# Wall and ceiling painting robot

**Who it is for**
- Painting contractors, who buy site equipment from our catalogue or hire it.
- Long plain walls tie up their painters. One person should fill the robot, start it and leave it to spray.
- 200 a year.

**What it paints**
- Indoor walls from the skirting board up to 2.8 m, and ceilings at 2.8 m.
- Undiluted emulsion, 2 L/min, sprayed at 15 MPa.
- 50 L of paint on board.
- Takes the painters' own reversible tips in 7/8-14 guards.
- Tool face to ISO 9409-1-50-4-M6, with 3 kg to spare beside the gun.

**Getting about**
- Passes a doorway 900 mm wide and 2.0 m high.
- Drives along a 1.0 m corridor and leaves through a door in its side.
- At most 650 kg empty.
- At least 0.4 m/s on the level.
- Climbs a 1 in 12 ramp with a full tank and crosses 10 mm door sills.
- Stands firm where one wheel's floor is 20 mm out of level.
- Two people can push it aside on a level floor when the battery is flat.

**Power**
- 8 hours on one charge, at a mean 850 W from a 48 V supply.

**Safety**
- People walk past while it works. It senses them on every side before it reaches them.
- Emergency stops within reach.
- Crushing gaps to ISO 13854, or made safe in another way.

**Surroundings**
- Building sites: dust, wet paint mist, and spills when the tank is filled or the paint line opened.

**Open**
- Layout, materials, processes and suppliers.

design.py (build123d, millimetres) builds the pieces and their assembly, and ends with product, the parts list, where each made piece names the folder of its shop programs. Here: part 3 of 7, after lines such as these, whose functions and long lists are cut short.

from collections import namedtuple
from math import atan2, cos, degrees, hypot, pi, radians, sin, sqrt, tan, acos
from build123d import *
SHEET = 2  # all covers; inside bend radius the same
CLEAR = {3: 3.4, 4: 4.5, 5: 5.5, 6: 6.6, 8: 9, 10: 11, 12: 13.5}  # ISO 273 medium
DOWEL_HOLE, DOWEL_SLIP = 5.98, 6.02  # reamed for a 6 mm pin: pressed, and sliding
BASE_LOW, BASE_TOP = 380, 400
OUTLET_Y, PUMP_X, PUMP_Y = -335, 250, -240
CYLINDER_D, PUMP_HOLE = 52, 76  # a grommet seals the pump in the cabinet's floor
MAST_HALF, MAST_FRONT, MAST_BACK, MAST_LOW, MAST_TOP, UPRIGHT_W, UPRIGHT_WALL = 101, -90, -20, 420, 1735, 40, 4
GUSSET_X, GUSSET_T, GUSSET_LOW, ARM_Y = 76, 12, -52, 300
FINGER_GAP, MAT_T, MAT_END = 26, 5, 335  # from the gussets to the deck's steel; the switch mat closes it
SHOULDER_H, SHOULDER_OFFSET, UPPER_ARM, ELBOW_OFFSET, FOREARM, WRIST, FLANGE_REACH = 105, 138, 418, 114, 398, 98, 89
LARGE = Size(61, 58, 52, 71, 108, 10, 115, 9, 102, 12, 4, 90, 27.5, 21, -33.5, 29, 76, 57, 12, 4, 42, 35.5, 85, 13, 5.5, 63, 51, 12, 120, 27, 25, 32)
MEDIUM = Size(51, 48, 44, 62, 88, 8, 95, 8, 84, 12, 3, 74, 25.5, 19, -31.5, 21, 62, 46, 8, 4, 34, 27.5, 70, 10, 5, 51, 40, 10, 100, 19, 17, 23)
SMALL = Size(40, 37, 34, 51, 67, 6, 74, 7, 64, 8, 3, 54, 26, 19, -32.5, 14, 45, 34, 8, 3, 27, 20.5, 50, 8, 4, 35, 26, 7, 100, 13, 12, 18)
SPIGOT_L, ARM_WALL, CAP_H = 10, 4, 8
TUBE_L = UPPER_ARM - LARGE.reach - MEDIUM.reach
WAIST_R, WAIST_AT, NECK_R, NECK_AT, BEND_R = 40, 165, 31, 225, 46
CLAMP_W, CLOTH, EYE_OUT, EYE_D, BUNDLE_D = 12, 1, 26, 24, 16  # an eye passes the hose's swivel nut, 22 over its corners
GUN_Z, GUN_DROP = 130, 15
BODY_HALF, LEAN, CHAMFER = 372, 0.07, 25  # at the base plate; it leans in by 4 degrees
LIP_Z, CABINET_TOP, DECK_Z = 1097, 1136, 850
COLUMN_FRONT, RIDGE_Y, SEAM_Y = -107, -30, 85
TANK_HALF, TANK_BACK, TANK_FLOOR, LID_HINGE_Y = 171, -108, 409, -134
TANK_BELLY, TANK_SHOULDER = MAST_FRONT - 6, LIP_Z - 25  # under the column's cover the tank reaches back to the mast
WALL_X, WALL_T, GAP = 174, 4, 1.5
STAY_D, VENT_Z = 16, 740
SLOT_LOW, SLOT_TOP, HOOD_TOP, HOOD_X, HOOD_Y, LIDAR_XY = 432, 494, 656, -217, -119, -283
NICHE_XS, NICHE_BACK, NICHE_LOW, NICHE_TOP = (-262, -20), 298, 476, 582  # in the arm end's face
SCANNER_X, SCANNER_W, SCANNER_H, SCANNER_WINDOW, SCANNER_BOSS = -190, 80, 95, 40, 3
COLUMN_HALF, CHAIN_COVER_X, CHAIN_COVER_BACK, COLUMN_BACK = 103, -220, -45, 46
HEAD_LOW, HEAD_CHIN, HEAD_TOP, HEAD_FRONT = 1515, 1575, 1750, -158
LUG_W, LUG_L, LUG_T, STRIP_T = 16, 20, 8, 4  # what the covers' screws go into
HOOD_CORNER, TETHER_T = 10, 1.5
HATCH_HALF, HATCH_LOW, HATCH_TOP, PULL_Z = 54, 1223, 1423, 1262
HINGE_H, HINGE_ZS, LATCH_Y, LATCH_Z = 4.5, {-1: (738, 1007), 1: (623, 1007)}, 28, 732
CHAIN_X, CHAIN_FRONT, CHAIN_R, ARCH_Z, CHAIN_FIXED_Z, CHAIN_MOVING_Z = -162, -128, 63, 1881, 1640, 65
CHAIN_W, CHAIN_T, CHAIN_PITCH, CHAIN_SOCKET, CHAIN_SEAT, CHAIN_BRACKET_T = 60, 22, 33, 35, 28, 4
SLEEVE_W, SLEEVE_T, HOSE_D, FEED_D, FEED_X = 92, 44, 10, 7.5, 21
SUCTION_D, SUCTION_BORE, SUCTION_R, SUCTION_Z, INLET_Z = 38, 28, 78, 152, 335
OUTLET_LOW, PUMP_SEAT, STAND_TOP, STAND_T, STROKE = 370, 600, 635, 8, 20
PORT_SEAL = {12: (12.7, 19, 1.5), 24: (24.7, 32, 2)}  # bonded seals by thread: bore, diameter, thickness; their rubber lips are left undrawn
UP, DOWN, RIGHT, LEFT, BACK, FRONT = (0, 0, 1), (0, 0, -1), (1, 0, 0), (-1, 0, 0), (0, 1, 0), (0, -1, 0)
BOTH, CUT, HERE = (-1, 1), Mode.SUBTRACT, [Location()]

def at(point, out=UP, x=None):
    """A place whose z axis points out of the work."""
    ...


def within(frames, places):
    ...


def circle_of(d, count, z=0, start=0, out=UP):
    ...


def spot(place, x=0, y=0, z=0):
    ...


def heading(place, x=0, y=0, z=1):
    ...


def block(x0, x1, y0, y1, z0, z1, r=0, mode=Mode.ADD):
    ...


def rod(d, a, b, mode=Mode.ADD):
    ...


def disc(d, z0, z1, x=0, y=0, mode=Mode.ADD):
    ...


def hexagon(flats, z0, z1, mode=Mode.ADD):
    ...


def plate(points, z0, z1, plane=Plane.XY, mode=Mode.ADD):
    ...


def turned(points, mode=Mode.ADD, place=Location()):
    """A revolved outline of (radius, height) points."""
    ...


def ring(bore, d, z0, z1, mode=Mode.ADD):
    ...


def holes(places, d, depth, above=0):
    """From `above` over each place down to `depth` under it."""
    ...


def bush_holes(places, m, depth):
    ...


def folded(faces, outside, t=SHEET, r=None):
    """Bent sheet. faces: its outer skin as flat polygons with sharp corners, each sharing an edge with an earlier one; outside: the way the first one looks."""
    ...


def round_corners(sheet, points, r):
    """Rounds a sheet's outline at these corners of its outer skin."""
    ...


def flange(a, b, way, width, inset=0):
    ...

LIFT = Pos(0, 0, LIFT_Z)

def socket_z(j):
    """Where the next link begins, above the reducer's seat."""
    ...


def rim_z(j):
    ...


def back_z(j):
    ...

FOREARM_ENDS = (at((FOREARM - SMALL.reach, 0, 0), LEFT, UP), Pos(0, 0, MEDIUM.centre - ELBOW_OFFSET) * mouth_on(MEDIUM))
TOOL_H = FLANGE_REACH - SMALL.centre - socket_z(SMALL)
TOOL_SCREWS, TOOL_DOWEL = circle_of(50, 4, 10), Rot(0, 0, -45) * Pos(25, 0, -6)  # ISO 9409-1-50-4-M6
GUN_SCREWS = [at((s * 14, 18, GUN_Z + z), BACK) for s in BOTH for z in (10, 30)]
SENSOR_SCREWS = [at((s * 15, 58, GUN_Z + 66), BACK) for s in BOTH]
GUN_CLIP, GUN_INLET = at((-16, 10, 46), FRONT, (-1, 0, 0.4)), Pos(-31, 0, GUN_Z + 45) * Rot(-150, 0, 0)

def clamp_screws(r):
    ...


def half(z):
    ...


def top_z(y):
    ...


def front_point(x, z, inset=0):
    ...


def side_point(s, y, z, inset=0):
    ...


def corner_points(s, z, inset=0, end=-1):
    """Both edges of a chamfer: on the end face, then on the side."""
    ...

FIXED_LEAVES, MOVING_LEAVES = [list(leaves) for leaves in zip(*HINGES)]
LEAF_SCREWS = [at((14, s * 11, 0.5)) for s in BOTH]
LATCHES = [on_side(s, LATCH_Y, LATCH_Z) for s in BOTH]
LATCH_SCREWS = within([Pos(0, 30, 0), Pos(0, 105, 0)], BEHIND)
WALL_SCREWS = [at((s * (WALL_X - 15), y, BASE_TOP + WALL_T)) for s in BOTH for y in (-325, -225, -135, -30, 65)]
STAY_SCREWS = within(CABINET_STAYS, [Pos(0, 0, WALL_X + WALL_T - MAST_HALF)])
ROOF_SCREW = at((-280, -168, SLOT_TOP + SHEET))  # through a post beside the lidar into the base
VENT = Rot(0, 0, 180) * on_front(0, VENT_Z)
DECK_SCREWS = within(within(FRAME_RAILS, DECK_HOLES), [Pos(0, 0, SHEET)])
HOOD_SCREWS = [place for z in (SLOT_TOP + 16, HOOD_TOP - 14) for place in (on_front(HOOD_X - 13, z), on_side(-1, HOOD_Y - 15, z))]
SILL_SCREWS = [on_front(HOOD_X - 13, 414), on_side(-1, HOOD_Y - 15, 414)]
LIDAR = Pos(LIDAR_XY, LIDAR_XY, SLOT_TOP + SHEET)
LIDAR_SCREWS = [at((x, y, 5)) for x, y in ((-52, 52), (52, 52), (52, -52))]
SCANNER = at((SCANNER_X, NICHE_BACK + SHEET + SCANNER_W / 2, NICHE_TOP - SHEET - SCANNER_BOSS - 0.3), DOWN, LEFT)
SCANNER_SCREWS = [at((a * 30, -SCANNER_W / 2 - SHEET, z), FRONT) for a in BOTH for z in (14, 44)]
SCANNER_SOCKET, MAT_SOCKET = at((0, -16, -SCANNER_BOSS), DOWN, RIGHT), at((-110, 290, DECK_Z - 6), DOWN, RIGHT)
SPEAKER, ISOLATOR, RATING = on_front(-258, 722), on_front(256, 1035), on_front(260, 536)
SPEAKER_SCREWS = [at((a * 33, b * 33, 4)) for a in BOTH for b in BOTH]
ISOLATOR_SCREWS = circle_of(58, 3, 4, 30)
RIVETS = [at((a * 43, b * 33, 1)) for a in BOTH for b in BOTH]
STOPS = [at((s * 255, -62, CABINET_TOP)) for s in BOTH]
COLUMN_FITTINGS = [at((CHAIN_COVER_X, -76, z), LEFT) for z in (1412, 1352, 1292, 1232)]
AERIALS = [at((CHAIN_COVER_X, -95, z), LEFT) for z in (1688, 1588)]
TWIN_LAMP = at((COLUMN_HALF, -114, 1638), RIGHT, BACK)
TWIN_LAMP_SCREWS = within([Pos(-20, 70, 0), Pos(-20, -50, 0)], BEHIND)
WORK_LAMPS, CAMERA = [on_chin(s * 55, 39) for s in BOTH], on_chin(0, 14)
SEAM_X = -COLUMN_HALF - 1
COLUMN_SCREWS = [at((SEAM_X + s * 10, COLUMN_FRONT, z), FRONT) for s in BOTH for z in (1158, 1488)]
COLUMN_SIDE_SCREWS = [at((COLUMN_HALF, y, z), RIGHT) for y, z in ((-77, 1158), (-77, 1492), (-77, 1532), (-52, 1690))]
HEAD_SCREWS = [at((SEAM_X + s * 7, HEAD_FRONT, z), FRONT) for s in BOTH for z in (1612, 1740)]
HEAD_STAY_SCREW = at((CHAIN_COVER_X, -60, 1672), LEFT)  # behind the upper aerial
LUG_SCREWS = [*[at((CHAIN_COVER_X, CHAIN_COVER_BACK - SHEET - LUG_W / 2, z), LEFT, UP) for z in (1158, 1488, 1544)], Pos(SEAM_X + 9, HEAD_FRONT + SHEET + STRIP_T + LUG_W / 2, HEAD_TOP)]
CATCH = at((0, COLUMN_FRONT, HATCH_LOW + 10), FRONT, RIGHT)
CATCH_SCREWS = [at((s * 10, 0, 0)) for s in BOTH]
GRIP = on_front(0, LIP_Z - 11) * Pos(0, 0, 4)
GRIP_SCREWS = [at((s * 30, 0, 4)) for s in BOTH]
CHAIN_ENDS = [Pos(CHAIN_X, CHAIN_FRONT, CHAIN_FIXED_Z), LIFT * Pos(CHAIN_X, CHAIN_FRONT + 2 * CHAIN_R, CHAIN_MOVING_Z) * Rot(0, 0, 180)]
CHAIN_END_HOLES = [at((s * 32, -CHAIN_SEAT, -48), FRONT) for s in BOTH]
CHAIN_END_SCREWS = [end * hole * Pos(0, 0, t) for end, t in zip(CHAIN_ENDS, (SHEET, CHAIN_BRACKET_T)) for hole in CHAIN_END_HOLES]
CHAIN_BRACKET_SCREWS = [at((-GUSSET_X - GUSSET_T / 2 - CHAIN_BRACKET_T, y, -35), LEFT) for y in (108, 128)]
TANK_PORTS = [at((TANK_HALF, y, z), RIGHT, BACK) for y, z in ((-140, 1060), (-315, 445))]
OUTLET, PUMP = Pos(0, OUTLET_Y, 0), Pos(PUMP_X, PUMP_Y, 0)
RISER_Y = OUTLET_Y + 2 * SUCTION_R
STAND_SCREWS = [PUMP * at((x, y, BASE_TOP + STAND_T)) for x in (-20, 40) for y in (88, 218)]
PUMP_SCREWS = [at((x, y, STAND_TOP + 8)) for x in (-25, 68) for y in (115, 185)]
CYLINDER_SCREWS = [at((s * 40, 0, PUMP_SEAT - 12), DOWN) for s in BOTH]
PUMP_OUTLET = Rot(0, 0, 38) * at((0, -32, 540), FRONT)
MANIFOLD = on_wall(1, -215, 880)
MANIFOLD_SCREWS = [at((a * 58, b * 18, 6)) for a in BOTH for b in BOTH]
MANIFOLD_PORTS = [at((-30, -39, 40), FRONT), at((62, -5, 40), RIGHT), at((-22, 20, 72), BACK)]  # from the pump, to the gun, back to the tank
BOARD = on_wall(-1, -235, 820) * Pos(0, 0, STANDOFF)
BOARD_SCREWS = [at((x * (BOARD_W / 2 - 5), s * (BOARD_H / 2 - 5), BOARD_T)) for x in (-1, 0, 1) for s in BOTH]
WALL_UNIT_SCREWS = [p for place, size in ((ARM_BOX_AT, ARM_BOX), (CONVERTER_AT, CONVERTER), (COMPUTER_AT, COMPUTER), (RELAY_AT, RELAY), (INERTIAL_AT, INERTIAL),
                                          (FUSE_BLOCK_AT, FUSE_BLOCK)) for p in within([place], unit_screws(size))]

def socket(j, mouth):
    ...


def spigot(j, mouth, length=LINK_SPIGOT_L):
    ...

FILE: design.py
def spun(points, place=Location(), mode=Mode.ADD):
    """A body of revolution whose outline flows through (radius, height) points."""
    with BuildSketch(Plane.XZ) as outline:
        with BuildLine():
            Spline(*points)
            Polyline(points[-1], (0, points[-1][1]), (0, points[0][1]), points[0])
        make_face()
    revolve(place * outline.sketch, Axis(place.position, heading(place)), mode=mode)


def upper_arm_skin(grow=0):
    with BuildPart() as skin:
        spun([(r + grow, z) for r, z in ((LARGE.branch, 0), (49, 60), (WAIST_R + 1, WAIST_AT - 35), (WAIST_R, WAIST_AT), (WAIST_R + 1, WAIST_AT + 35), (MEDIUM.branch, TUBE_L))])
    return skin.part


def upper_arm_room(prints=0):
    with BuildPart() as room:
        turned([(0, -SPIGOT_L - prints), (47, -SPIGOT_L - prints), (47, 40), (37, 120), (35.5, WAIST_AT), (37, 210), (37, TUBE_L + SPIGOT_L + prints), (0, TUBE_L + SPIGOT_L + prints)])
    return room.part


def make_upper_arm():
    with BuildPart() as link:
        add(upper_arm_skin())
        spigot(LARGE, Location())
        spigot(MEDIUM, at((0, 0, TUBE_L), DOWN, RIGHT))
        add(upper_arm_room(), mode=CUT)
    return link.part


def forearm_bend(r):
    with BuildSketch(Plane.XY.offset(-BEND_R)) as section:
        Circle(r)
    revolve(section.sketch, Axis((BEND_R, 0, -BEND_R), BACK), 90)


def forearm_skin():
    mouth, end = MEDIUM.centre + socket_z(MEDIUM) - ELBOW_OFFSET, FOREARM - SMALL.reach
    with BuildPart() as skin:
        forearm_bend(44)
        spun([(44, BEND_R), (40, 100), (NECK_R + 1.5, NECK_AT - 35), (NECK_R, NECK_AT), (NECK_R + 0.5, NECK_AT + 50), (SMALL.branch, end)], at((0, 0, 0), RIGHT, UP))
        turned([(0, mouth), (MEDIUM.branch, mouth), (MEDIUM.branch, mouth + 13), (40, mouth + 20), (0, mouth + 20)])
    return skin.part


def forearm_room(prints=0):
    mouth, end = MEDIUM.centre + socket_z(MEDIUM) - ELBOW_OFFSET, FOREARM - SMALL.reach + SPIGOT_L + prints
    with BuildPart() as room:
        disc(79, mouth - prints, -BEND_R)
        forearm_bend(39.5)
        turned([(0, BEND_R), (39.5, BEND_R), (28, NECK_AT - 35), (26.5, NECK_AT), (26.5, end), (0, end)], place=at((0, 0, 0), RIGHT, UP))
    return room.part


def make_forearm():
    with BuildPart() as link:
        add(forearm_skin())
        spigot(SMALL, FOREARM_ENDS[0])
        add(forearm_room(), mode=CUT)
        socket(MEDIUM, FOREARM_ENDS[1])
    return link.part


def make_tool_flange():
    with BuildPart() as part:  # ISO 9409-1-50-4-M6
        turned([(0, -6), (15.75, -6), (15.75, -0.5), (16.25, 0), (31, 0), (31.5, -0.5), (31.5, -7), (SMALL.branch - 2, -7), (SMALL.branch, -9), (SMALL.branch, -TOOL_H), (30, -TOOL_H), (30, -14), (0, -14)])
        socket(SMALL, at((0, 0, -TOOL_H), DOWN, RIGHT))
        holes(TOOL_SCREWS, 6, 25)
        holes([TOOL_DOWEL], DOWEL_HOLE, 10, 10)
    return part.part


def make_hose_clamp(r):
    """Half of a clamp ring, with an eye for the hose and the gun's cables."""
    bore = r + CLOTH + 0.3
    with BuildPart() as clamp:
        with BuildSketch(Plane.XY.offset(-CLAMP_W / 2)):
            Circle(bore + 6)
            RectangleRounded(2 * bore + 34, 20, 2)
            RectangleRounded(32, 2 * (r + EYE_OUT + 16), 12)
            Circle(bore, mode=CUT)
            with Locations((0, 0.5)):
                Rectangle(200, 100, align=(Align.CENTER, Align.MAX), mode=CUT)
        extrude(amount=CLAMP_W)
        disc(EYE_D, -CLAMP_W, CLAMP_W, 0, r + EYE_OUT, CUT)
        holes(clamp_screws(r)[:1], CLEAR[4], 10)
        holes(clamp_screws(r)[1:], 4, 21)
    return clamp.part


def make_grommet(bore, hole, length, slit=False):
    r, w = hole / 2 + 0.2, length / 2
    with BuildPart() as grommet:
        turned([(bore / 2, -w), (r - 0.7, -w), (r, 1 - w), (r, w), (r + 2, w), (r + 2, w + 2, 1), (bore / 2, w + 2, 1)])
        if slit:
            block(0, hole, -0.15, 0.15, -length, length, mode=CUT)
    return grommet.part


def make_gun_flange():
    with BuildPart() as part:
        turned([(0, -4), (15.2, -4), (15.73, -3.5), (15.73, 0), (31.5, 0), (31.5, 9), (30.5, 10), (0, 10)])
        holes(TOOL_SCREWS, CLEAR[6], 10)
        holes([TOOL_DOWEL], DOWEL_SLIP, 0, 20)
    return part.part


def make_gun_arm():
    with BuildPart() as arm:
        plate([(-23, 10), (23, 10), (23, GUN_Z + 88, 4), (-23, GUN_Z + 88, 4)], -18, -10, Plane.XZ)
        holes(GUN_SCREWS, CLEAR[5], 8)
        holes(SENSOR_SCREWS, 4, 50)
        holes([GUN_CLIP], 5, 10)
    return arm.part


def make_gun():
    with BuildPart() as gun:
        block(-22, 22, -25, 25, GUN_Z, GUN_Z + 88, 3)
        disc(38, GUN_Z - 58, GUN_Z)  # solenoid
        disc(22.2, GUN_Z + 88, GUN_Z + 104)  # 7/8-14 for the tip guard
        rod(14, (0, 0, GUN_Z + 45), (-38, 0, GUN_Z + 45))
        rod(16, spot(GUN_INLET, z=-8), spot(GUN_INLET, z=30))  # inlet swivel, 1/4 NPSM
        rod(5, (0, 0, GUN_Z + 45), (-31, 0, GUN_Z + 45), CUT)
        rod(5.4, spot(GUN_INLET, z=-4), spot(GUN_INLET, z=30), CUT)
        turned([(0, GUN_Z - 42), (7.1, GUN_Z - 42), (7.1, GUN_Z - 10), (2.05, GUN_Z - 10), (2.05, GUN_Z + 35), (5, GUN_Z + 35), (5, GUN_Z + 96), (1, GUN_Z + 96), (1, GUN_Z + 104), (0, GUN_Z + 104)], CUT)
        holes(within([Pos(0, GUN_DROP, 0)], GUN_SCREWS), 5, 18)
    return gun.part


def make_gun_needle():
    with BuildPart() as needle:
        turned([(0, GUN_Z - 40), (7, GUN_Z - 40), (7, GUN_Z - 12), (2, GUN_Z - 12), (2, GUN_Z + 96), (0, GUN_Z + 96)])
    return needle.part


def make_tip_guard():
    z = GUN_Z + 90
    with BuildPart() as guard:
        hexagon(30, z, z + 14)
        disc(26, z + 14, z + 30)
        for s in BOTH:  # the two wings
            plate([(s * 9, z + 24), (s * 14, z + 22), (s * 32, z + 50, 1.5), (s * 27, z + 53, 1.5)], -9, 9, Plane.YZ)
        rod(10, (-16, 0, z + 22), (30, 0, z + 22))  # reversible tip and its handle
        block(28, 34, -5, 5, z + 6, z + 42, 2)
        disc(22.2, z, z + 14, mode=CUT)
        turned([(0, z + 14), (1, z + 14), (1, z + 26), (5, z + 30), (0, z + 30)], CUT)  # the 0.64 mm fan orifice is left undrawn
    return guard.part


def make_distance_sensor():
    with BuildPart() as sensor:
        block(-21, 21, 18, 58, GUN_Z + 42, GUN_Z + 90, 3)
        disc(20, GUN_Z + 87, GUN_Z + 90, 0, 40, CUT)  # window
        disc(14, GUN_Z + 34, GUN_Z + 42, 0, 44)
        holes(SENSOR_SCREWS, CLEAR[4], 40)
    return sensor.part


# ---------------------------------------------------------------- body

def corner_faces(s, x, y, low, high, inset=0):
    """Front, chamfer and side of a band round one of the tank end's corners."""
    (a, b), (c, d) = corner_points(s, low, inset), corner_points(s, high, inset)
    return [[front_point(x, low, inset), a, c, front_point(x, high, inset)], [a, b, d, c], [b, side_point(s, y, low, inset), side_point(s, y, high, inset), d]]


def make_cabinet(s):
    x, inner = s * WALL_X, CHAIN_COVER_X - 2 if s < 0 else COLUMN_HALF + 2
    low = HOOD_TOP + 1 if s < 0 else BASE_TOP + 0.5
    foot = [front_point(*p) for p in ((x, SLOT_TOP), (HOOD_X + 1, SLOT_TOP), (HOOD_X + 1, low))] if s < 0 else [front_point(x, low)]
    (a, b), lip, y = corner_points(s, low), corner_points(s, LIP_Z)[0], CHAMFER - half(LIP_Z)
    ridge = [side_point(s, RIDGE_Y, CABINET_TOP), (inner, RIDGE_Y, CABINET_TOP)]
    with BuildPart() as cabinet:
        folded([[*foot, a, lip, front_point(x, LIP_Z)],
                [a, b, corner_points(s, LIP_Z + 2)[1], corner_points(s, LIP_Z - 4.5)[0]],
                [front_point(x, LIP_Z), lip, side_point(s, y, top_z(y)), side_point(s, COLUMN_FRONT, CABINET_TOP), (x, COLUMN_FRONT, CABINET_TOP)],
                [(inner, COLUMN_FRONT, CABINET_TOP), side_point(s, COLUMN_FRONT, CABINET_TOP), *ridge],
                [*ridge, (inner, SEAM_Y, DECK_Z + 2), side_point(s, SEAM_Y, DECK_Z + 2)]], FRONT)
        holes(STOPS, 22.3, 3)
        bush_holes(within(FIXED_LEAVES[:4], LEAF_SCREWS), 4, 9)
        if s < 0:
            round_corners(cabinet, foot[-1:], HOOD_CORNER + 1)
            holes([SPEAKER], 68, 3, 1)
            bush_holes(within([SPEAKER], SPEAKER_SCREWS), 4, 8)
        else:
            holes([ISOLATOR], 46, 3, 1)
            bush_holes(within([ISOLATOR], ISOLATOR_SCREWS), 4, 8)
            holes(within([RATING], RIVETS), 3.3, 5)
    return cabinet.part

def make_cabinet_wall(s):
    x, skin = s * (WALL_X + WALL_T), SHEET + 0.05
    lip, y = LIP_Z - 6, 7 - half(LIP_Z)
    back = [(TANK_BACK - 1, top_z(TANK_BACK - 1) - skin), (TANK_BACK - 1, DECK_Z - 4)] if s < 0 else \
        [(COLUMN_FRONT, CABINET_TOP - skin), (RIDGE_Y - 4, CABINET_TOP - skin), (SEAM_Y - 3, DECK_Z + 2)]
    outline = [(skin - half(BASE_TOP), BASE_TOP), (skin - half(lip), lip), (y, top_z(y) - skin), *back, *[(SEAM_Y - 3, DECK_Z - 4)] * (s < 0), (SEAM_Y - 3, BASE_TOP)]
    with BuildPart() as wall:
        folded([[(x, *p) for p in outline], flange((x, -345, BASE_TOP), (x, SEAM_Y - 3, BASE_TOP), (-s, 0, 0), 32)], (s, 0, 0), WALL_T)
        holes(WALL_SCREWS, CLEAR[6] + 1, WALL_T + 1)
        holes(STAY_SCREWS, CLEAR[6] + 1, WALL_T + 1)
        holes(WALL_UNIT_SCREWS, 4, 8)
        if s < 0:
            holes(within([BOARD], BOARD_SCREWS), 3, 16)
        else:
            holes(within([MANIFOLD], MANIFOLD_SCREWS), 4, 12)
            holes(TANK_PORTS, 32, 0, 10)
    return wall.part


def make_well_wall():
    with BuildPart() as wall:  # beside the chain's way down
        plate([(CHAIN_COVER_BACK, DECK_Z + 2), (SEAM_Y - 2.2, DECK_Z + 2), (RIDGE_Y, CABINET_TOP - 5.5), (RIDGE_Y - 3, CABINET_TOP - SHEET), (CHAIN_COVER_BACK, CABINET_TOP - SHEET)], CHAIN_COVER_X - 4, CHAIN_COVER_X - 2, Plane.YZ)
    return wall.part


def make_door(s):
    edge = lambda z: (CHAMFER + GAP - half(z), z)
    rear, top, drop = SEAM_Y - GAP, CABINET_TOP - SHEET - GAP, SHEET + GAP
    low = [edge(HOOD_TOP + GAP), (HOOD_Y + GAP, HOOD_TOP + GAP), (HOOD_Y + GAP, SLOT_TOP), (rear, SLOT_TOP)] if s < 0 else [edge(BASE_TOP + 3), (rear, BASE_TOP + 3)]
    y = edge(LIP_Z)[0]
    face = [side_point(s, *p) for p in [*low, (rear, DECK_Z - 4), (RIDGE_Y - 2.5, top), (COLUMN_FRONT, top), (y, top_z(y) - drop)]]
    with BuildPart() as door:
        folded([face, flange(face[-4], face[-3], (-s, 0, -LEAN), 14, 20), flange(face[-2], face[-1], (-s, 0, -LEAN), 14, 20)], (s, 0, 0))
        if s < 0:
            round_corners(door, face[1:2], HOOD_CORNER + GAP)
        bush_holes(within(MOVING_LEAVES[:4], LEAF_SCREWS), 4, 9)
        holes(LATCHES, 16, 3, 1)
        holes(within(LATCHES, LATCH_SCREWS), CLEAR[4], 3, 1)
    return door.part


def make_hinge_leaf(fixed):
    with BuildPart() as leaf:
        block(0, 22, -20, 20, -HINGE_H, 0.5, 4)
        rod(2 * HINGE_H + 0.6, (0, -21, 0), (0, 21, 0), CUT)
        for y0, y1 in ((-20, -8.1), (8.1, 20)) if fixed else ((-8, 8),):
            rod(2 * HINGE_H - 0.4, (0, y0, 0), (0, y1, 0))
            block(0, 6, y0, y1, -4, 0.5)
        rod(4 if fixed else 4.1, (0, -19, 0), (0, 19, 0), Mode.ADD if fixed else CUT)
        with Locations(*LEAF_SCREWS):
            CounterSinkHole(CLEAR[4] / 2, 4.48, 6, 90)
    return leaf.part


def make_latch_case():
    with BuildPart() as case:
        block(-14, 14, -14, 126, 0, 7, 13.9)
        block(-10, 10, 14, 120, 6, 7, 9.9, CUT)
        block(-9, 9, 15, 119, 6, 9, 8.9)  # the folded handle
        disc(10.1, 0, 7, mode=CUT)
        disc(17.2, 3, 7, mode=CUT)
        holes(LATCH_SCREWS, 4, 9)
    return case.part


def make_latch_barrel():
    with BuildPart() as barrel:
        turned([(0, -6), (5, -6), (5, 3.05), (8.5, 3.05), (8.5, 8), (0, 8)])
        block(-3.5, 3.5, -3.5, 3.5, -7.9, -6)
        block(-0.8, 0.8, -4, 4, 5, 8, mode=CUT)
        disc(4, -8, 1, mode=CUT)
    return barrel.part


def make_latch_cam():
    tip = SEAM_Y - LATCH_Y + 14
    with BuildPart() as cam:
        plate([(-9, -8), (tip, -8), (tip, -SHEET - 0.6), (tip - 12, -SHEET - 0.6), (tip - 20, -6), (-9, -6)], -9, 9, Plane.XZ)
        block(-3.55, 3.55, -3.55, 3.55, -9, 0, mode=CUT)
    return cam.part


def make_cam_screw():
    with BuildPart() as screw:
        turned([(0, -8), (2, -8), (2, 0), (6.5, 0), (6.5, 1), (3.5, 1), (2.5, 3), (0, 3)])
        hexagon(2.5, 1, 3, CUT)
    return screw.part


def make_lidar_hood():
    with BuildPart() as hood:
        folded(corner_faces(-1, HOOD_X, HOOD_Y, SLOT_TOP, HOOD_TOP), FRONT)
        round_corners(hood, [front_point(HOOD_X, HOOD_TOP), side_point(-1, HOOD_Y, HOOD_TOP)], HOOD_CORNER)
        holes(HOOD_SCREWS, CLEAR[5], 3, 1)
    return hood.part


def make_hood_frame():
    inset, low, lintel = SHEET + 0.02, SLOT_TOP + SHEET + 0.2, HOOD_TOP - 26
    front, slant, side = corner_faces(-1, HOOD_X + 22, HOOD_Y + 14, lintel, HOOD_TOP + 18, inset)
    front[:1] = [front_point(x, z, inset) for x, z in ((HOOD_X + 22, low), (HOOD_X - 25, low), (HOOD_X - 25, lintel))]
    side[1:2] = [side_point(-1, y, z, inset) for y, z in ((HOOD_Y - 28, lintel), (HOOD_Y - 28, low), (HOOD_Y + 14, low))]
    with BuildPart() as frame:
        folded([front, slant, side], FRONT)
        bush_holes(HOOD_SCREWS, 4, 6)
    return frame.part


def recess_back(z):
    return [(-362, SEAM_Y - 12, z), (-300, -190, z), (-WALL_X - WALL_T, -190, z)]


def recess_outline(z, inset):
    x = -WALL_X - WALL_T
    return [front_point(x, z, inset), *corner_points(-1, z, inset), side_point(-1, SEAM_Y - 2, z, inset), (-345, SEAM_Y - 2, z), (-290, -180, z), (x, -180, z)]


def make_recess_floor():
    inset = SHEET + 0.02
    tabs = [flange(front_point(HOOD_X + 30, SLOT_LOW, inset), front_point(HOOD_X - 90, SLOT_LOW, inset), (0, -LEAN, -1), 28),
            flange(side_point(-1, -300, SLOT_LOW, inset), side_point(-1, 60, SLOT_LOW, inset), (-LEAN, 0, -1), 28)]
    with BuildPart() as floor:
        folded([recess_outline(SLOT_LOW, inset), *tabs], UP)
        bush_holes(SILL_SCREWS, 4, 6)
    return floor.part


def make_recess_roof():
    with BuildPart() as roof:
        plate([p[:2] for p in recess_outline(SLOT_TOP, SHEET + 0.4)], SLOT_TOP, SLOT_TOP + SHEET)
        rod(34, ROOF_SCREW.position, spot(ROOF_SCREW, z=-SHEET))
        holes([ROOF_SCREW], CLEAR[6] + 1, 3)
        holes([LIDAR], 122, 3)
        bush_holes(within([LIDAR], LIDAR_SCREWS), 4, 8)
    return roof.part


def make_roof_post():
    with BuildPart() as post:
        ring(STAY_D - 6, STAY_D, BASE_TOP - SLOT_TOP - SHEET, -SHEET)
    return post.part


def make_recess_wall():
    a, b, c = recess_back(SLOT_LOW)
    with BuildPart() as wall:
        folded([flange(a, b, UP, SLOT_TOP - SLOT_LOW), flange(b, c, UP, SLOT_TOP - SLOT_LOW)], LEFT)
    return wall.part


def make_sill():
    with BuildPart() as sill:
        folded(corner_faces(-1, HOOD_X, SEAM_Y - GAP, BASE_TOP + 0.5, SLOT_LOW), FRONT)
        holes(SILL_SCREWS, CLEAR[5], 3, 1)
    return sill.part


def make_sill_end():
    with BuildPart() as sill:
        folded([[front_point(x, z) for x, z in ((HOOD_X + 1, BASE_TOP + 0.5), (-WALL_X, BASE_TOP + 0.5), (-WALL_X, SLOT_LOW), (HOOD_X + 1, SLOT_LOW))]], FRONT)
    return sill.part


def make_lidar():
    with BuildPart() as lidar:  # hangs head down; its window fills the slot
        block(-59, 59, -59, 59, 0, 5, 6)
        block(-46, 46, -46, 46, 5, 65, 12)
        turned([(0, -58), (56, -58), (60, -8), (60, 0), (0, 0)])
        holes(LIDAR_SCREWS, CLEAR[4], 5)
    return lidar.part


def niche_corners(inset=0):
    (left, right), low, top = NICHE_XS, NICHE_LOW + inset, NICHE_TOP - inset
    return [(x, NICHE_BACK, z) for x, z in ((left + inset, low), (right - inset, low), (right - inset, top), (left + inset, top))]


def make_arm_end_cover():
    rim = lambda z: [side_point(-1, SEAM_Y, z), *corner_points(-1, z, end=1)[::-1], *corner_points(1, z, end=1), side_point(1, SEAM_Y, z)]
    low, high = rim(BASE_TOP + 0.5), rim(DECK_Z - SHEET)
    with BuildPart() as cover:
        folded([[low[k], low[k + 1], high[k + 1], high[k]] for k in (2, 1, 3, 0, 4)], BACK)
        with BuildSketch(Plane(VENT).offset(1)):  # air outlet
            with GridLocations(110, 14, 3, 6):
                SlotOverall(90, 5)
        extrude(amount=-4, mode=CUT)
        plate([(x, z, SHEET) for x, _, z in niche_corners(SHEET)], -BODY_HALF, -NICHE_BACK, Plane.XZ, CUT)
    return cover.part


def make_scanner_niche():
    back = niche_corners()
    rim = [(x, half(z) - SHEET - 0.2, z) for x, _, z in back]
    side = lambda a, b: [Vector(p) + (Vector(q) - Vector(p)).normalized() * (SHEET + 0.3) for p, q in ((a, b), (b, a))]
    with BuildPart() as niche:  # its corners are welded shut
        folded([back, *[side(back[k - 1], back[k]) + side(rim[k], rim[k - 1]) for k in range(4)]], FRONT)
        holes(within([SCANNER], SCANNER_SCREWS), CLEAR[5], SHEET)
        holes([SCANNER * SCANNER_SOCKET], 18, 0, 5)
    return niche.part


def make_rear_lidar():
    w, body = SCANNER_W / 2, SCANNER_H - SCANNER_WINDOW
    with BuildPart() as lidar:  # hangs head down
        block(-w, w, -w, w, 0, body, 5)
        turned([(0, body), (w - 4, body), (w - 9, SCANNER_H, 2), (0, SCANNER_H)])
        rod(24, SCANNER_SOCKET.position, spot(SCANNER_SOCKET, z=-SCANNER_BOSS))
        holes(SCANNER_SCREWS, 5, 12)
    return lidar.part


def make_deck():
    z = DECK_Z - SHEET
    rim = [side_point(-1, SEAM_Y, z), *corner_points(-1, z, end=1)[::-1], *corner_points(1, z, end=1), side_point(1, SEAM_Y, z)]
    tongue = [(COLUMN_HALF, SEAM_Y), (COLUMN_HALF, COLUMN_BACK + 4), (SEAM_X - 2, COLUMN_BACK + 4), (SEAM_X - 2, CHAIN_COVER_BACK), (CHAIN_COVER_X, CHAIN_COVER_BACK), (CHAIN_COVER_X, SEAM_Y)]
    with BuildPart() as deck:
        plate([p[:2] for p in rim] + tongue, z, DECK_Z)
        for s in BOTH:  # the platform's gussets dip through
            block(s * GUSSET_X - GUSSET_T / 2 - FINGER_GAP, s * GUSSET_X + GUSSET_T / 2 + FINGER_GAP, 30, 165, z, DECK_Z, 2, CUT)
        holes(DECK_SCREWS, CLEAR[6], 3)
        holes([MAT_SOCKET], 16, 6)
    return deck.part


def make_deck_mat():
    """Lies under all that comes down with the lift, and closes the deck's slots round the gussets."""
    left, front, well = CHAIN_COVER_X + 4, COLUMN_BACK + 4, CHAIN_COVER_BACK + 10
    with BuildPart() as mat:
        plate([(COLUMN_HALF - 1, front, 2), (COLUMN_HALF - 1, SEAM_Y + 3, 2), (125, SEAM_Y + 3, 5), (125, MAT_END, 10), (-125, MAT_END, 10), (left, 160, 10), (left, well, 5),
               (SEAM_X - 6, well, 5), (SEAM_X - 6, front, 2)], DECK_Z, DECK_Z + MAT_T)
        for s in BOTH:
            block(s * GUSSET_X - GUSSET_T / 2 - 2, s * GUSSET_X + GUSSET_T / 2 + 2, 0, 140, DECK_Z, DECK_Z + MAT_T, 3, CUT)
        rod(14, MAT_SOCKET.position, spot(MAT_SOCKET, z=-6))  # its socket
    return mat.part


def make_outlet_filter():
    with BuildPart() as mat:
        block(-170, 170, -52, 52, -SHEET - 8, -SHEET, 3)
    return mat.part


def make_door_stop():
    with BuildPart() as stop:
        block(-18, 18, -40, 40, -2 * SHEET, -SHEET, 3)
    return stop.part


def make_speaker():
    with BuildPart() as speaker:
        block(-41, 41, -41, 41, 0, 4, 3)
        disc(66, -30, 0)
        holes([p for n in (1, 2, 3, 4) for p in circle_of(14 * n, 6 * n, 4)], 4, 3)
        holes(SPEAKER_SCREWS, CLEAR[4], 4)
    return speaker.part


def make_isolator():
    with BuildPart() as switch:
        turned([(0, -52), (22, -52), (22, 0), (37, 0), (37, 4, 2), (0, 4)])
        disc(12.1, -12, 4, mode=CUT)
        holes(ISOLATOR_SCREWS, CLEAR[4], 4)
    return switch.part


def make_key_tether():
    """A flat rubber strap: its eye lies under one of the isolator's screws, and its ring round the key."""
    eye = spot(ISOLATOR_SCREWS[1], z=-4)
    with BuildPart() as tether:
        with BuildSketch(Plane.XY.offset(4)):
            for centre, r, start, sweep in (((-22, 13), 3, 0, 120), ((-15, -9), 4, 180, 200)):
                SlotArc(Edge.make_circle(r, Plane((*centre, 0)), start, start + sweep), 2.5)
            with Locations((-19, 2)):
                Rectangle(2.5, 22)
            Circle(14.5)
            Circle(12.2, mode=CUT)
            with Locations(eye):
                Circle(4.5)
                Circle(CLEAR[4] / 2, mode=CUT)
        extrude(amount=TETHER_T)
    return tether.part


def make_isolator_key():
    with BuildPart() as key:
        disc(12, -12, 4.2)
        disc(24, 4.2, 12)
        block(-20, 20, -4, 4, 12, 28, 3)
    return key.part


def make_rating_plate():
    with BuildPart() as label:
        block(-48, 48, -38, 38, 0, 1, 2)
        holes(RIVETS, 3.3, 1)
    return label.part


def make_rivet():
    with BuildPart() as rivet:
        turned([(0, -6.2), (1.7, -6.2), (2.3, -4.3), (2.2, -3), (1.6, -3), (1.6, 0), (3.3, 0), (3.3, 0.5), (1, 1.3), (1, 0.4), (0, 0.4)])
    return rivet.part


def make_stop_button():
    with BuildPart() as button:
        turned([(0, -46), (10, -46), (10, -14), (11, -14), (11, 1), (14, 1), (14, 8), (11, 8), (11, 18), (0, 18)])
    return button.part


def make_stop_mushroom():
    with BuildPart() as head:
        turned([(0, 18), (17, 18), (18, 30), (20, 31), (20, 38, 4), (0, 39)])
    return head.part


def make_panel_fitting(d, height):
    """A lamp or button for a 22.3 mm hole."""
    with BuildPart() as fitting:
        turned([(0, -24), (10, -24), (10, -10), (11, -10), (11, 0), (d / 2, 0), (d / 2, height, 0.6 * height), (0, height)])
    return fitting.part


def make_aerial():
    with BuildPart() as aerial:
        turned([(0, -8), (6, -8), (6, 0), (23, 0), (22, 16, 3), (0, 16)])
    return aerial.part


def make_camera():
    with BuildPart() as camera:
        turned([(0, -10), (6, -10), (6, 0), (7.5, 0), (7.5, 2), (4, 2), (3, 1), (0, 1)])
    return camera.part


def make_work_lamp():
    with BuildPart() as lamp:
        turned([(0, -12), (24, -12), (24, 0), (31, 0), (30, 3), (24, 3), (24, 1), (0, 1)])
    return lamp.part


def make_lens(d, height):
    with BuildPart() as lens:
        turned([(0, 0), (d / 2, 0), (d / 2, height, 0.9 * min(height, d / 2)), (0, height)])
    return lens.part


def make_twin_lamp():
    with BuildPart() as lamp:
        plate([(-40, -64, 4), (-20, -85, 4), (30, -85, 4), (30, 62, 4), (8, 84, 4), (-40, 84, 4)], 0, 6)
        holes(TWIN_LAMP_SCREWS, 4, 7)
    return lamp.part


def make_column_cover():
    low, top = CABINET_TOP + 1, HEAD_LOW - 1
    face = [(x, COLUMN_FRONT, z) for x, z in ((COLUMN_HALF, low), (COLUMN_HALF, top), (SEAM_X + 0.5, top), (SEAM_X + 0.5, low))]
    with BuildPart() as cover:
        folded([face, flange(*face[:2], BACK, RIDGE_Y - COLUMN_FRONT)], FRONT)
        block(-HATCH_HALF - 1, HATCH_HALF + 1, COLUMN_FRONT, COLUMN_FRONT + SHEET, HATCH_LOW - 1, HATCH_TOP + 0.5, mode=CUT)
        holes([at((s * HATCH_HALF, COLUMN_FRONT, z), FRONT) for s in BOTH for z in (HATCH_LOW, HATCH_TOP)], 7, 3)
        holes(COLUMN_SCREWS + COLUMN_SIDE_SCREWS, CLEAR[5], 3)
        bush_holes(within(FIXED_LEAVES[6:], LEAF_SCREWS), 4, 9)
    return cover.part


def make_chain_cover():
    low, top = CABINET_TOP + 1, HEAD_LOW - 1
    face = [(x, COLUMN_FRONT, z) for x, z in ((CHAIN_COVER_X, low), (CHAIN_COVER_X, top), (SEAM_X - 0.5, top), (SEAM_X - 0.5, low))]
    with BuildPart() as cover:
        folded([face, flange(*face[:2], BACK, CHAIN_COVER_BACK - COLUMN_FRONT)], FRONT)
        holes(COLUMN_FITTINGS, 22.3, 3)
        holes(COLUMN_SCREWS + LUG_SCREWS, CLEAR[5], 3)
    return cover.part


def make_chain_cover_back():
    with BuildPart() as back:
        block(CHAIN_COVER_X + SHEET, -MAST_HALF, CHAIN_COVER_BACK - SHEET, CHAIN_COVER_BACK, DECK_Z + 1, 1680)
    return back.part


def make_head(s):
    x, seam, low = (CHAIN_COVER_X, SEAM_X - 0.5, HEAD_LOW) if s < 0 else (COLUMN_HALF, SEAM_X + 0.5, HEAD_LOW)
    back = [(CHAIN_COVER_BACK, low), (CHAIN_COVER_BACK, 1705)] if s < 0 else [(RIDGE_Y, low), (RIDGE_Y, 1698)]
    side = [(x, y, z) for y, z in [(HEAD_FRONT, HEAD_TOP), (HEAD_FRONT, HEAD_CHIN), (COLUMN_FRONT, low), *back, (-84, HEAD_TOP)]]
    front, inner = flange(*side[:2], (-s, 0, 0), abs(x - seam)), x - s * (SHEET + 0.6)
    chin = [(inner, HEAD_FRONT, HEAD_CHIN), (seam, HEAD_FRONT, HEAD_CHIN), (seam, COLUMN_FRONT, low), (inner, COLUMN_FRONT, low)]
    roof = [flange((inner, HEAD_FRONT, HEAD_TOP), (seam, HEAD_FRONT, HEAD_TOP), BACK, 74)] * (s > 0)
    with BuildPart() as head:
        folded([front, side, chin, *roof], FRONT)
        holes(HEAD_SCREWS, CLEAR[4], 3)
        holes(LUG_SCREWS, CLEAR[5], 3)
        if s < 0:
            holes(AERIALS, 12.5, 3)
            holes([*CHAIN_END_SCREWS[:2], HEAD_STAY_SCREW], CLEAR[6], 3)
        else:
            holes(WORK_LAMPS, 48.5, 3, 1)
            holes([CAMERA, TWIN_LAMP * Pos(-15, 0, 0)], 12.5, 3, 1)
            holes(COLUMN_SIDE_SCREWS + within([TWIN_LAMP], TWIN_LAMP_SCREWS), CLEAR[5], 3)
    return head.part


def make_column_strip():
    with BuildPart() as strip:
        block(SEAM_X - 20, SEAM_X + 20, COLUMN_FRONT + SHEET, MAST_FRONT, CABINET_TOP + 5, HEAD_LOW - 10)
        holes(COLUMN_SCREWS, 4, 10)
    return strip.part


def make_head_strip():
    with BuildPart() as strip:
        block(SEAM_X - 14, SEAM_X + 14, HEAD_FRONT + SHEET, HEAD_FRONT + SHEET + STRIP_T, 1600, HEAD_TOP - 3)
        holes(HEAD_SCREWS, 4, 10)
    return strip.part


def make_mast_guard():
    with BuildPart() as guard:
        plate([(RIDGE_Y + 1, DECK_Z - 30), (COLUMN_BACK, DECK_Z - 30, 3), (COLUMN_BACK, HEAD_TOP, 3), (8, HEAD_TOP), (RIDGE_Y + 1, 1700)], 0, SHEET, Plane.YZ)
    return guard.part


def make_hatch():
    with BuildPart() as hatch:
        block(-HATCH_HALF, HATCH_HALF, COLUMN_FRONT, COLUMN_FRONT + SHEET, HATCH_LOW, HATCH_TOP - 0.5)
        block(-35, 35, COLUMN_FRONT, COLUMN_FRONT + SHEET, PULL_Z - 16, PULL_Z + 16, mode=CUT)
        bush_holes(within(MOVING_LEAVES[6:], LEAF_SCREWS), 4, 9)
        holes(within([CATCH], CATCH_SCREWS), CLEAR[3], 3)
    return hatch.part


def make_pull():
    with BuildPart() as pull:
        block(-40, 40, -21, 21, 0, 2, 4)
        block(-34.9, 34.9, -15.9, 15.9, -18, 0, 2)
        for s in BOTH:  # barbs
            plate([(s * 34.9, -SHEET - 0.05), (s * 35.5, -SHEET - 0.05), (s * 34.9, -8)], -8, 8, Plane.XZ)
        block(-33.4, 33.4, -14.4, 14.4, -16.5, 2, 2, CUT)
    return pull.part


def make_magnetic_catch():
    with BuildPart() as catch:
        block(-16, 16, -6, 6, -14, -SHEET, 2)
        holes(CATCH_SCREWS, 3, 10)
    return catch.part


def make_chain_end():
    with BuildPart() as end:
        block(-39, 39, -CHAIN_SEAT, 16, -60, 0, 2)
        block(1 - SLEEVE_W / 2, SLEEVE_W / 2 - 1, 1 - SLEEVE_T / 2, SLEEVE_T / 2 - 1, 0, 8, 9)  # the sleeve is strapped here
        block(-CHAIN_W / 2, CHAIN_W / 2, -CHAIN_T / 2, CHAIN_T / 2, -CHAIN_SOCKET, 8, mode=CUT)
        for s in BOTH:  # the last link snaps over these
            rod(7.8, *[(s * x, 0, CHAIN_PITCH / 2 - CHAIN_SOCKET) for x in (CHAIN_W / 2 - 0.7, CHAIN_W / 2)])
        for d, x in ((EYE_D, 0), (FEED_D + 0.4, -FEED_X), (FEED_D + 0.4, FEED_X)):  # strain relief
            disc(d, -60, 8, x, mode=CUT)
        holes(CHAIN_END_HOLES, 6, 16)
    return end.part


def make_chain():
    """About the middle of its arch."""
    w, t, legs = CHAIN_W / 2, CHAIN_T / 2, [ARCH_Z - end.position.Z + CHAIN_SOCKET for end in CHAIN_ENDS]
    links = [Rot(-15 - 30 * k, 0, 0) * Pos(0, -CHAIN_R, 0) for k in range(6)]
    links += [Pos(0, s * CHAIN_R, CHAIN_PITCH * (k + 0.5) - leg) for s, leg in zip(BOTH, legs) for k in range(round(leg / CHAIN_PITCH))]
    with BuildPart() as chain:
        with BuildSketch(Plane.YZ):
            with BuildLine():
                for r in (CHAIN_R - t, CHAIN_R + t):
                    CenterArc((0, 0), r, 0, 180)
                for s, leg in zip(BOTH, legs):
                    Polyline(*[(s * (CHAIN_R + u), z) for u, z in ((-t, 0), (-t, -leg), (t, -leg), (t, 0))])
            make_face()
        extrude(amount=w, both=True)
        Box(CHAIN_W - 8, 200, 1200, mode=CUT)
        with Locations(*within(links, [Pos(0, s * (t - 1), 0) for s in BOTH])):  # crossbars
            Box(CHAIN_W - 4, 1.4, 8)
        with Locations(*within(links, [Rot(0, 90, 0)])):  # pivots
            Cylinder(4, CHAIN_W, mode=CUT)
    return chain.part


def make_sleeve_strap():
    w, t = SLEEVE_W / 2, SLEEVE_T / 2
    with BuildPart() as strap:
        block(-w - 1.5, w + 1.5, -t - 1.5, t + 1.5, 0, 3.6, 6.2)
        block(w, w + 6, -3.5, 3.5, 0, 3.6)
        block(-w - 0.2, w + 0.2, -t - 0.2, t + 0.2, 0, 3.6, 4.9, CUT)
    return strap.part


def make_chain_bracket():
    y, x, low = CHAIN_FRONT + 2 * CHAIN_R + CHAIN_SEAT + CHAIN_BRACKET_T, -GUSSET_X - GUSSET_T / 2 - CHAIN_BRACKET_T, GUSSET_LOW
    back = [(CHAIN_X + u, y, z) for u, z in ((-48, low), (-48, CHAIN_MOVING_Z), (44, CHAIN_MOVING_Z), (44, -12), (-28, -12), (-28, low))]
    root, end = Vector(CHAIN_X + 44, y), Vector(x, 90)
    web = [root + (end - root) * part + Vector(0, 0, z) for part, z in ((1, low), (1, -18), (0.8, -18), (0.15, CHAIN_MOVING_Z), (0, CHAIN_MOVING_Z), (0, -12), (0.15, -12), (0.6, low))]
    with BuildPart() as bracket:
        folded([back, flange(*back[:2], FRONT, 50), web, flange(*web[:2], BACK, 50)], BACK, CHAIN_BRACKET_T)
        holes(CHAIN_BRACKET_SCREWS + within([LIFT.inverse()], CHAIN_END_SCREWS[2:]), CLEAR[6], CHAIN_BRACKET_T + 1)
    return bracket.part


# ---------------------------------------------------------------- sleeves: gathered cloth, here sewn from two halves that are shaped on a form

def make_chain_sleeve(places, form=False):
    """Half of the chain's sleeve through these sections, every other one puffed out; or the form that it is shaped on."""
    side = lambda w, t, c: [(0, t), (w - c, t), (w - 0.15 * c, t - 0.15 * c), (w, t - c)]
    sections = []
    for k, place in enumerate(places):
        w, t = [size / 2 + (0, 2, 0, 1.2)[k % 4] for size in (SLEEVE_W, SLEEVE_T)]
        outer, inner = [s + [(x, -y) for x, y in s[::-1]] for s in (side(w, t, 6), side(w - CLOTH, t - CLOTH, 6 - CLOTH))]
        sections.append(place * Face(Wire.make_polygon(inner if form else outer + inner[::-1])))
    with BuildPart() as sleeve:
        loft(sections, ruled=True)
    return sleeve.part


def bag(rows, grow):
    """Loose cloth about z. Rows: height, radius, and how far it hangs out toward -x."""
    loft([Pos(-hang / 2, 0, z) * Rot(0, 0, 180) * Face(Wire.make_circle(r + hang / 2 + grow)) for z, r, hang in rows], ruled=True)


def hood_form(j, hang, grow):
    """A joint's hood; its cuff laps loosely over the seal and the next link's cloth."""
    top, end = rim_z(j), back_z(j) - CAP_H - 0.1
    folds = ((0.04, 1, 0), (0.22, 4, 0), (0.34, 2, 0.1), (0.55, 5, 0.3), (0.68, 2, 0.9), (0.82, 4, 1), (1, 0.05, 0))
    with BuildPart() as form:
        bag([(end - grow, j.r - 4, 0), *[(end + (top - end) * f, j.r + puff, hang * share) for f, puff, share in folds], (top + 2, j.r + 1, 0), (socket_z(j) + 3, j.r + 1, 0)], grow)
        rod(2 * (j.branch + 0.3 + grow), (0, 0, -j.centre), (j.reach, 0, -j.centre))
    return form.part


def upper_sleeve_form(grow):
    rows = ((LARGE.branch + 0.05, 0), (60, 22), (54, 45), (56, 70), (48, 98), (49, 122), (42, WAIST_AT - 22), (WAIST_R + 0.4, WAIST_AT - 11),
            (WAIST_R + 0.4, WAIST_AT + 11), (46, 200), (44, 222), (51, 252), (MEDIUM.branch + 0.05, TUBE_L))
    with BuildPart() as form:
        turned([(0, 0), *[(r + grow, z) for r, z in rows], (0, TUBE_L)])
    return form.part


def forearm_sleeve_form(grow):
    rows = ((49, 70), (43, 100), (44, 128), (37, 160), (38, 186), (NECK_R + 0.4, NECK_AT - 11), (NECK_R + 0.4, NECK_AT + 11), (37, 262), (34, 290), (40, 320), (SMALL.branch + 0.3, FOREARM - SMALL.reach))
    mouth = MEDIUM.centre + socket_z(MEDIUM) - ELBOW_OFFSET
    with BuildPart() as form:
        turned([(0, 0), (47 + grow, 0), *[(r + grow, x) for r, x in rows], (0, rows[-1][1])], place=at((0, 0, 0), RIGHT, UP))
        turned([(0, mouth), (MEDIUM.branch + 0.05 + grow, mouth), (52 + grow, -35), (52 + grow, 51 + grow, 48 + grow), (0, 51 + grow)])
    return form.part


def cuff_form(grow):
    rows = ((4 - TOOL_H, SMALL.branch + 0.05, 0, 3), (-28, SMALL.branch + 1, 36, 1.1), (-16, 38, 52, 0.2), (0, 37, 48, 0.5), (12, 35, 26, 1.8), (20, 33, 2, 2.8))
    with BuildPart() as form:
        bag([(z, r, hang + slant * grow) for z, r, hang, slant in rows], grow)
    return form.part


def make_sleeve_half(form, side, *sizes):
    with BuildPart() as sleeve:
        add(form(*sizes, CLOTH))
        add(form(*sizes, 0), mode=CUT)
        block(-500, 500, 0, -side * 500, -500, 500, mode=CUT)
    return sleeve.part


# ---------------------------------------------------------------- paint

def tank_step(x):
    """Both edges of the step in the tank's back, the upper one first."""
    return (x, TANK_BACK, LIP_Z), (x, TANK_BELLY, TANK_SHOULDER)


def make_tank_shell():
    rim = lambda y: top_z(y) - SHEET - 0.05
    low, lip = BASE_TOP + WALL_T + 1, LIP_Z - SHEET - 0.1
    sides = [[front_point(x, low), front_point(x, lip), (x, TANK_BACK, rim(TANK_BACK)), *tank_step(x), (x, TANK_BELLY, low)] for x in (-TANK_HALF, TANK_HALF)]
    with BuildPart() as shell:
        folded([[*sides[0][:2], *sides[1][1::-1]], *sides], FRONT)
        holes(TANK_PORTS, CLEAR[12], 3)
    return shell.part


def make_tank_back():
    w, y = TANK_HALF - SHEET, LID_HINGE_Y + 0.5
    left, right = [[(x, TANK_BELLY, TANK_FLOOR), *tank_step(x)[::-1], (x, TANK_BACK, top_z(TANK_BACK)), (x, y, top_z(y))] for x in (-w, w)]
    back, *upper = [[left[k], right[k], right[k + 1], left[k + 1]] for k in range(4)]
    nose = SHEET + 0.05 - half(TANK_FLOOR + SHEET)
    floor = [*back[:2], *[(x, v, TANK_FLOOR) for x, v in ((w, nose + 2), (w - 2, nose), (2 - w, nose), (-w, nose + 2))]]
    with BuildPart() as tank:
        folded([back, floor, *upper], BACK)
        disc(26, TANK_FLOOR, TANK_FLOOR + SHEET, 0, OUTLET_Y, CUT)
        bush_holes(within(FIXED_LEAVES[4:6], LEAF_SCREWS), 4, 9)
    return tank.part


def make_tank_lid():
    y, nose = LID_HINGE_Y - 0.5, -half(LIP_Z) - 4.06
    top = [(x, v, top_z(v)) for x, v in ((-TANK_HALF, nose), (TANK_HALF, nose), (TANK_HALF, y), (-TANK_HALF, y))]
    with BuildPart() as lid:
        folded([top, flange(*top[:2], (0, -LEAN, -1), 20, TANK_HALF - 50)], UP)
        bush_holes(within(MOVING_LEAVES[4:6], LEAF_SCREWS), 4, 9)
        holes(within([GRIP], GRIP_SCREWS), 4, 9)  # tapped in the sheet: the grip lifts 6 N, and the tank's face lies close behind
    return lid.part


def make_lid_grip():
    with BuildPart() as grip:
        block(-52, 52, -9, 9, 0, 4, 8.9)
        with Locations(*GRIP_SCREWS):
            CounterSinkHole(CLEAR[4] / 2, 4.48, 4, 90)
    return grip.part


def make_tank_outlet():
    with BuildPart() as outlet:
        turned([(12, OUTLET_LOW), (18, OUTLET_LOW), (19, OUTLET_LOW + 1), (19, TANK_FLOOR), (11.25, TANK_FLOOR), (11.25, OUTLET_LOW + 18), (12, OUTLET_LOW + 18)])
    return outlet.part

def make_ball_valve():
    tail = SUCTION_BORE / 2
    with BuildPart() as valve:  # with its strainer and hose tail
        turned([(0, SUCTION_Z + 2), (tail, SUCTION_Z + 2), (tail, 200), (24, 206), (24, 280), (16, 286), (16, 300), (21, 306), (21, 350), (0, 350)])
        hexagon(32, 350, OUTLET_LOW - PORT_SEAL[24][2])
        disc(24, 350, OUTLET_LOW + 14)
        disc(18, SUCTION_Z, OUTLET_LOW + 14, mode=CUT)
        with Locations((0, 0, 328)):
            Sphere(16.05, mode=CUT)
        rod(8.1, (0, 0, 328), (0, -30, 328), CUT)
    return valve.part


def make_valve_ball():
    with BuildPart() as ball:
        Sphere(16)
        rod(8, (0, 0, 0), (0, -31, 0))
        block(-8, 8, -31, -27, -70, 8)
        disc(18, -20, 20, mode=CUT)
    return ball.part


def make_suction_hose():
    way = Vector(PUMP_X, PUMP_Y - RISER_Y, 0).normalized()
    knee = Vector(0, RISER_Y, INLET_Z)
    with BuildPart() as hose:
        with BuildLine():
            down = Line((0, OUTLET_Y, 198), (0, OUTLET_Y, SUCTION_Z))
            loop = ThreePointArc(down @ 1, (0, OUTLET_Y + SUCTION_R, SUCTION_Z - SUCTION_R), (0, RISER_Y, SUCTION_Z))
            rise = Line(loop @ 1, knee - Vector(0, 0, 60))
            bend = TangentArc(rise @ 1, knee + way * 60, tangent=UP)
            Line(bend @ 1, Vector(PUMP_X, PUMP_Y, INLET_Z) - way * 32)
        with BuildSketch(Plane(down @ 0)):
            Circle(SUCTION_D / 2)
            Circle(SUCTION_BORE / 2, mode=CUT)
        sweep()
    return hose.part


def make_worm_clip():
    with BuildPart() as clip:
        ring(SUCTION_D - 0.06, SUCTION_D + 1.6, -6, 6)
        rod(9, (-12, -SUCTION_D / 2 - 4.6, 0), (14, -SUCTION_D / 2 - 4.6, 0))
    return clip.part


def make_inlet_elbow():
    with BuildPart() as elbow:
        block(-19, 19, -19, 19, INLET_Z - 19, 370 - PORT_SEAL[24][2], 5)
        disc(24, INLET_Z, 384)
        rod(SUCTION_BORE, (0, 0, INLET_Z), (72, 0, INLET_Z))
        disc(18, INLET_Z - 10, 384, mode=CUT)
        rod(17, (0, 0, INLET_Z), (72, 0, INLET_Z), CUT)
    return elbow.part


def make_pump_stand():
    web = [(-58, y, z) for y, z in ((73, BASE_TOP), (235, BASE_TOP), (235, BASE_TOP + 40), (200, STAND_TOP - 40), (200, STAND_TOP), (100, STAND_TOP), (100, STAND_TOP - 40), (73, BASE_TOP + 40))]
    with BuildPart() as stand:
        folded([web, flange(*web[:2], RIGHT, 116), flange(*web[4:6], RIGHT, 140)], LEFT, STAND_T, 10)
        holes(within([PUMP.inverse()], STAND_SCREWS), CLEAR[8], STAND_T + 1)
        holes(PUMP_SCREWS[2:], 8, 20)
        holes(PUMP_SCREWS[:2], CLEAR[8], 20)
    return stand.part


def make_pump_drive():
    with BuildPart() as drive:
        block(-56, 56, -45, 75, PUMP_SEAT, 770, 18)  # gears and crank
        rod(112, (0, 75, 705), (0, 280, 705))
        for y in range(95, 275, 20):
            rod(118, (0, y, 705), (0, y + 8, 705))
        block(-40, 80, 102, 198, STAND_TOP, STAND_TOP + 8, 5)
        block(-36, 36, 104, 196, STAND_TOP + 8, 670)
        disc(16.2, PUMP_SEAT, PUMP_SEAT + 40 + STROKE / 2, mode=CUT)
        holes(CYLINDER_SCREWS, 8, 30)
        holes(PUMP_SCREWS[2:], CLEAR[8], 8)
        holes(PUMP_SCREWS[:2], 8, 8, 8)
    return drive.part


def make_pump_cylinder():
    with BuildPart() as cylinder:
        disc(CYLINDER_D, 370, PUMP_SEAT)
        block(-50, 50, -16, 16, PUMP_SEAT - 12, PUMP_SEAT, 12)
        rod(20, spot(PUMP_OUTLET, z=-32), PUMP_OUTLET.position)
        turned([(0, 370), (12, 370), (12, 386), (6, 386), (6, 398), (14, 398), (14, 430), (18, 430), (18, 585), (8.2, 585), (8.2, PUMP_SEAT), (0, PUMP_SEAT)], CUT)
        holes([PUMP_OUTLET], 6, 32)
        holes([PUMP_OUTLET], 12, 11)
        holes(CYLINDER_SCREWS, CLEAR[8], 12)
    return cylinder.part


def make_piston_rod():
    with BuildPart() as piston:
        turned([(0, 445), (11, 445), (11, 515), (8, 520), (8, PUMP_SEAT + 40), (0, PUMP_SEAT + 40)])
        disc(8, 445, 512, mode=CUT)  # transfer passage
        rod(6, (-12, 0, 508), (12, 0, 508), CUT)
    return piston.part


def make_foot_valve_ball():
    with BuildPart() as ball:
        Sphere(10)
    return ball.part


def make_manifold():
    with BuildPart() as manifold:
        block(-68, 68, -25, 25, 0, 6, 5)
        block(-48, 48, -25, 25, 0, 56, 3)
        rod(44, (-20, 25, 30), (-20, 125, 30))  # filter bowl
        rod(20, (28, 25, 30), (28, 70, 30))  # pressure transducer
        disc(36, 56, 96, 22)  # priming valve's solenoid
        disc(18, 56, 84, -22)  # relief valve
        for port in MANIFOLD_PORTS:  # 1/4 NPSM
            rod(14, port.position, spot(port, z=-14))
        holes(MANIFOLD_SCREWS, CLEAR[4], 6)
    return manifold.part


def make_port_fitting(d, length, bore, depth):
    """About the face of its port."""
    with BuildPart() as fitting:
        disc(12, -depth, 10)
        hexagon(19, PORT_SEAL[12][2], 10)
        disc(d, 10, length)
        if bore:
            Hole(bore / 2)
    return fitting.part
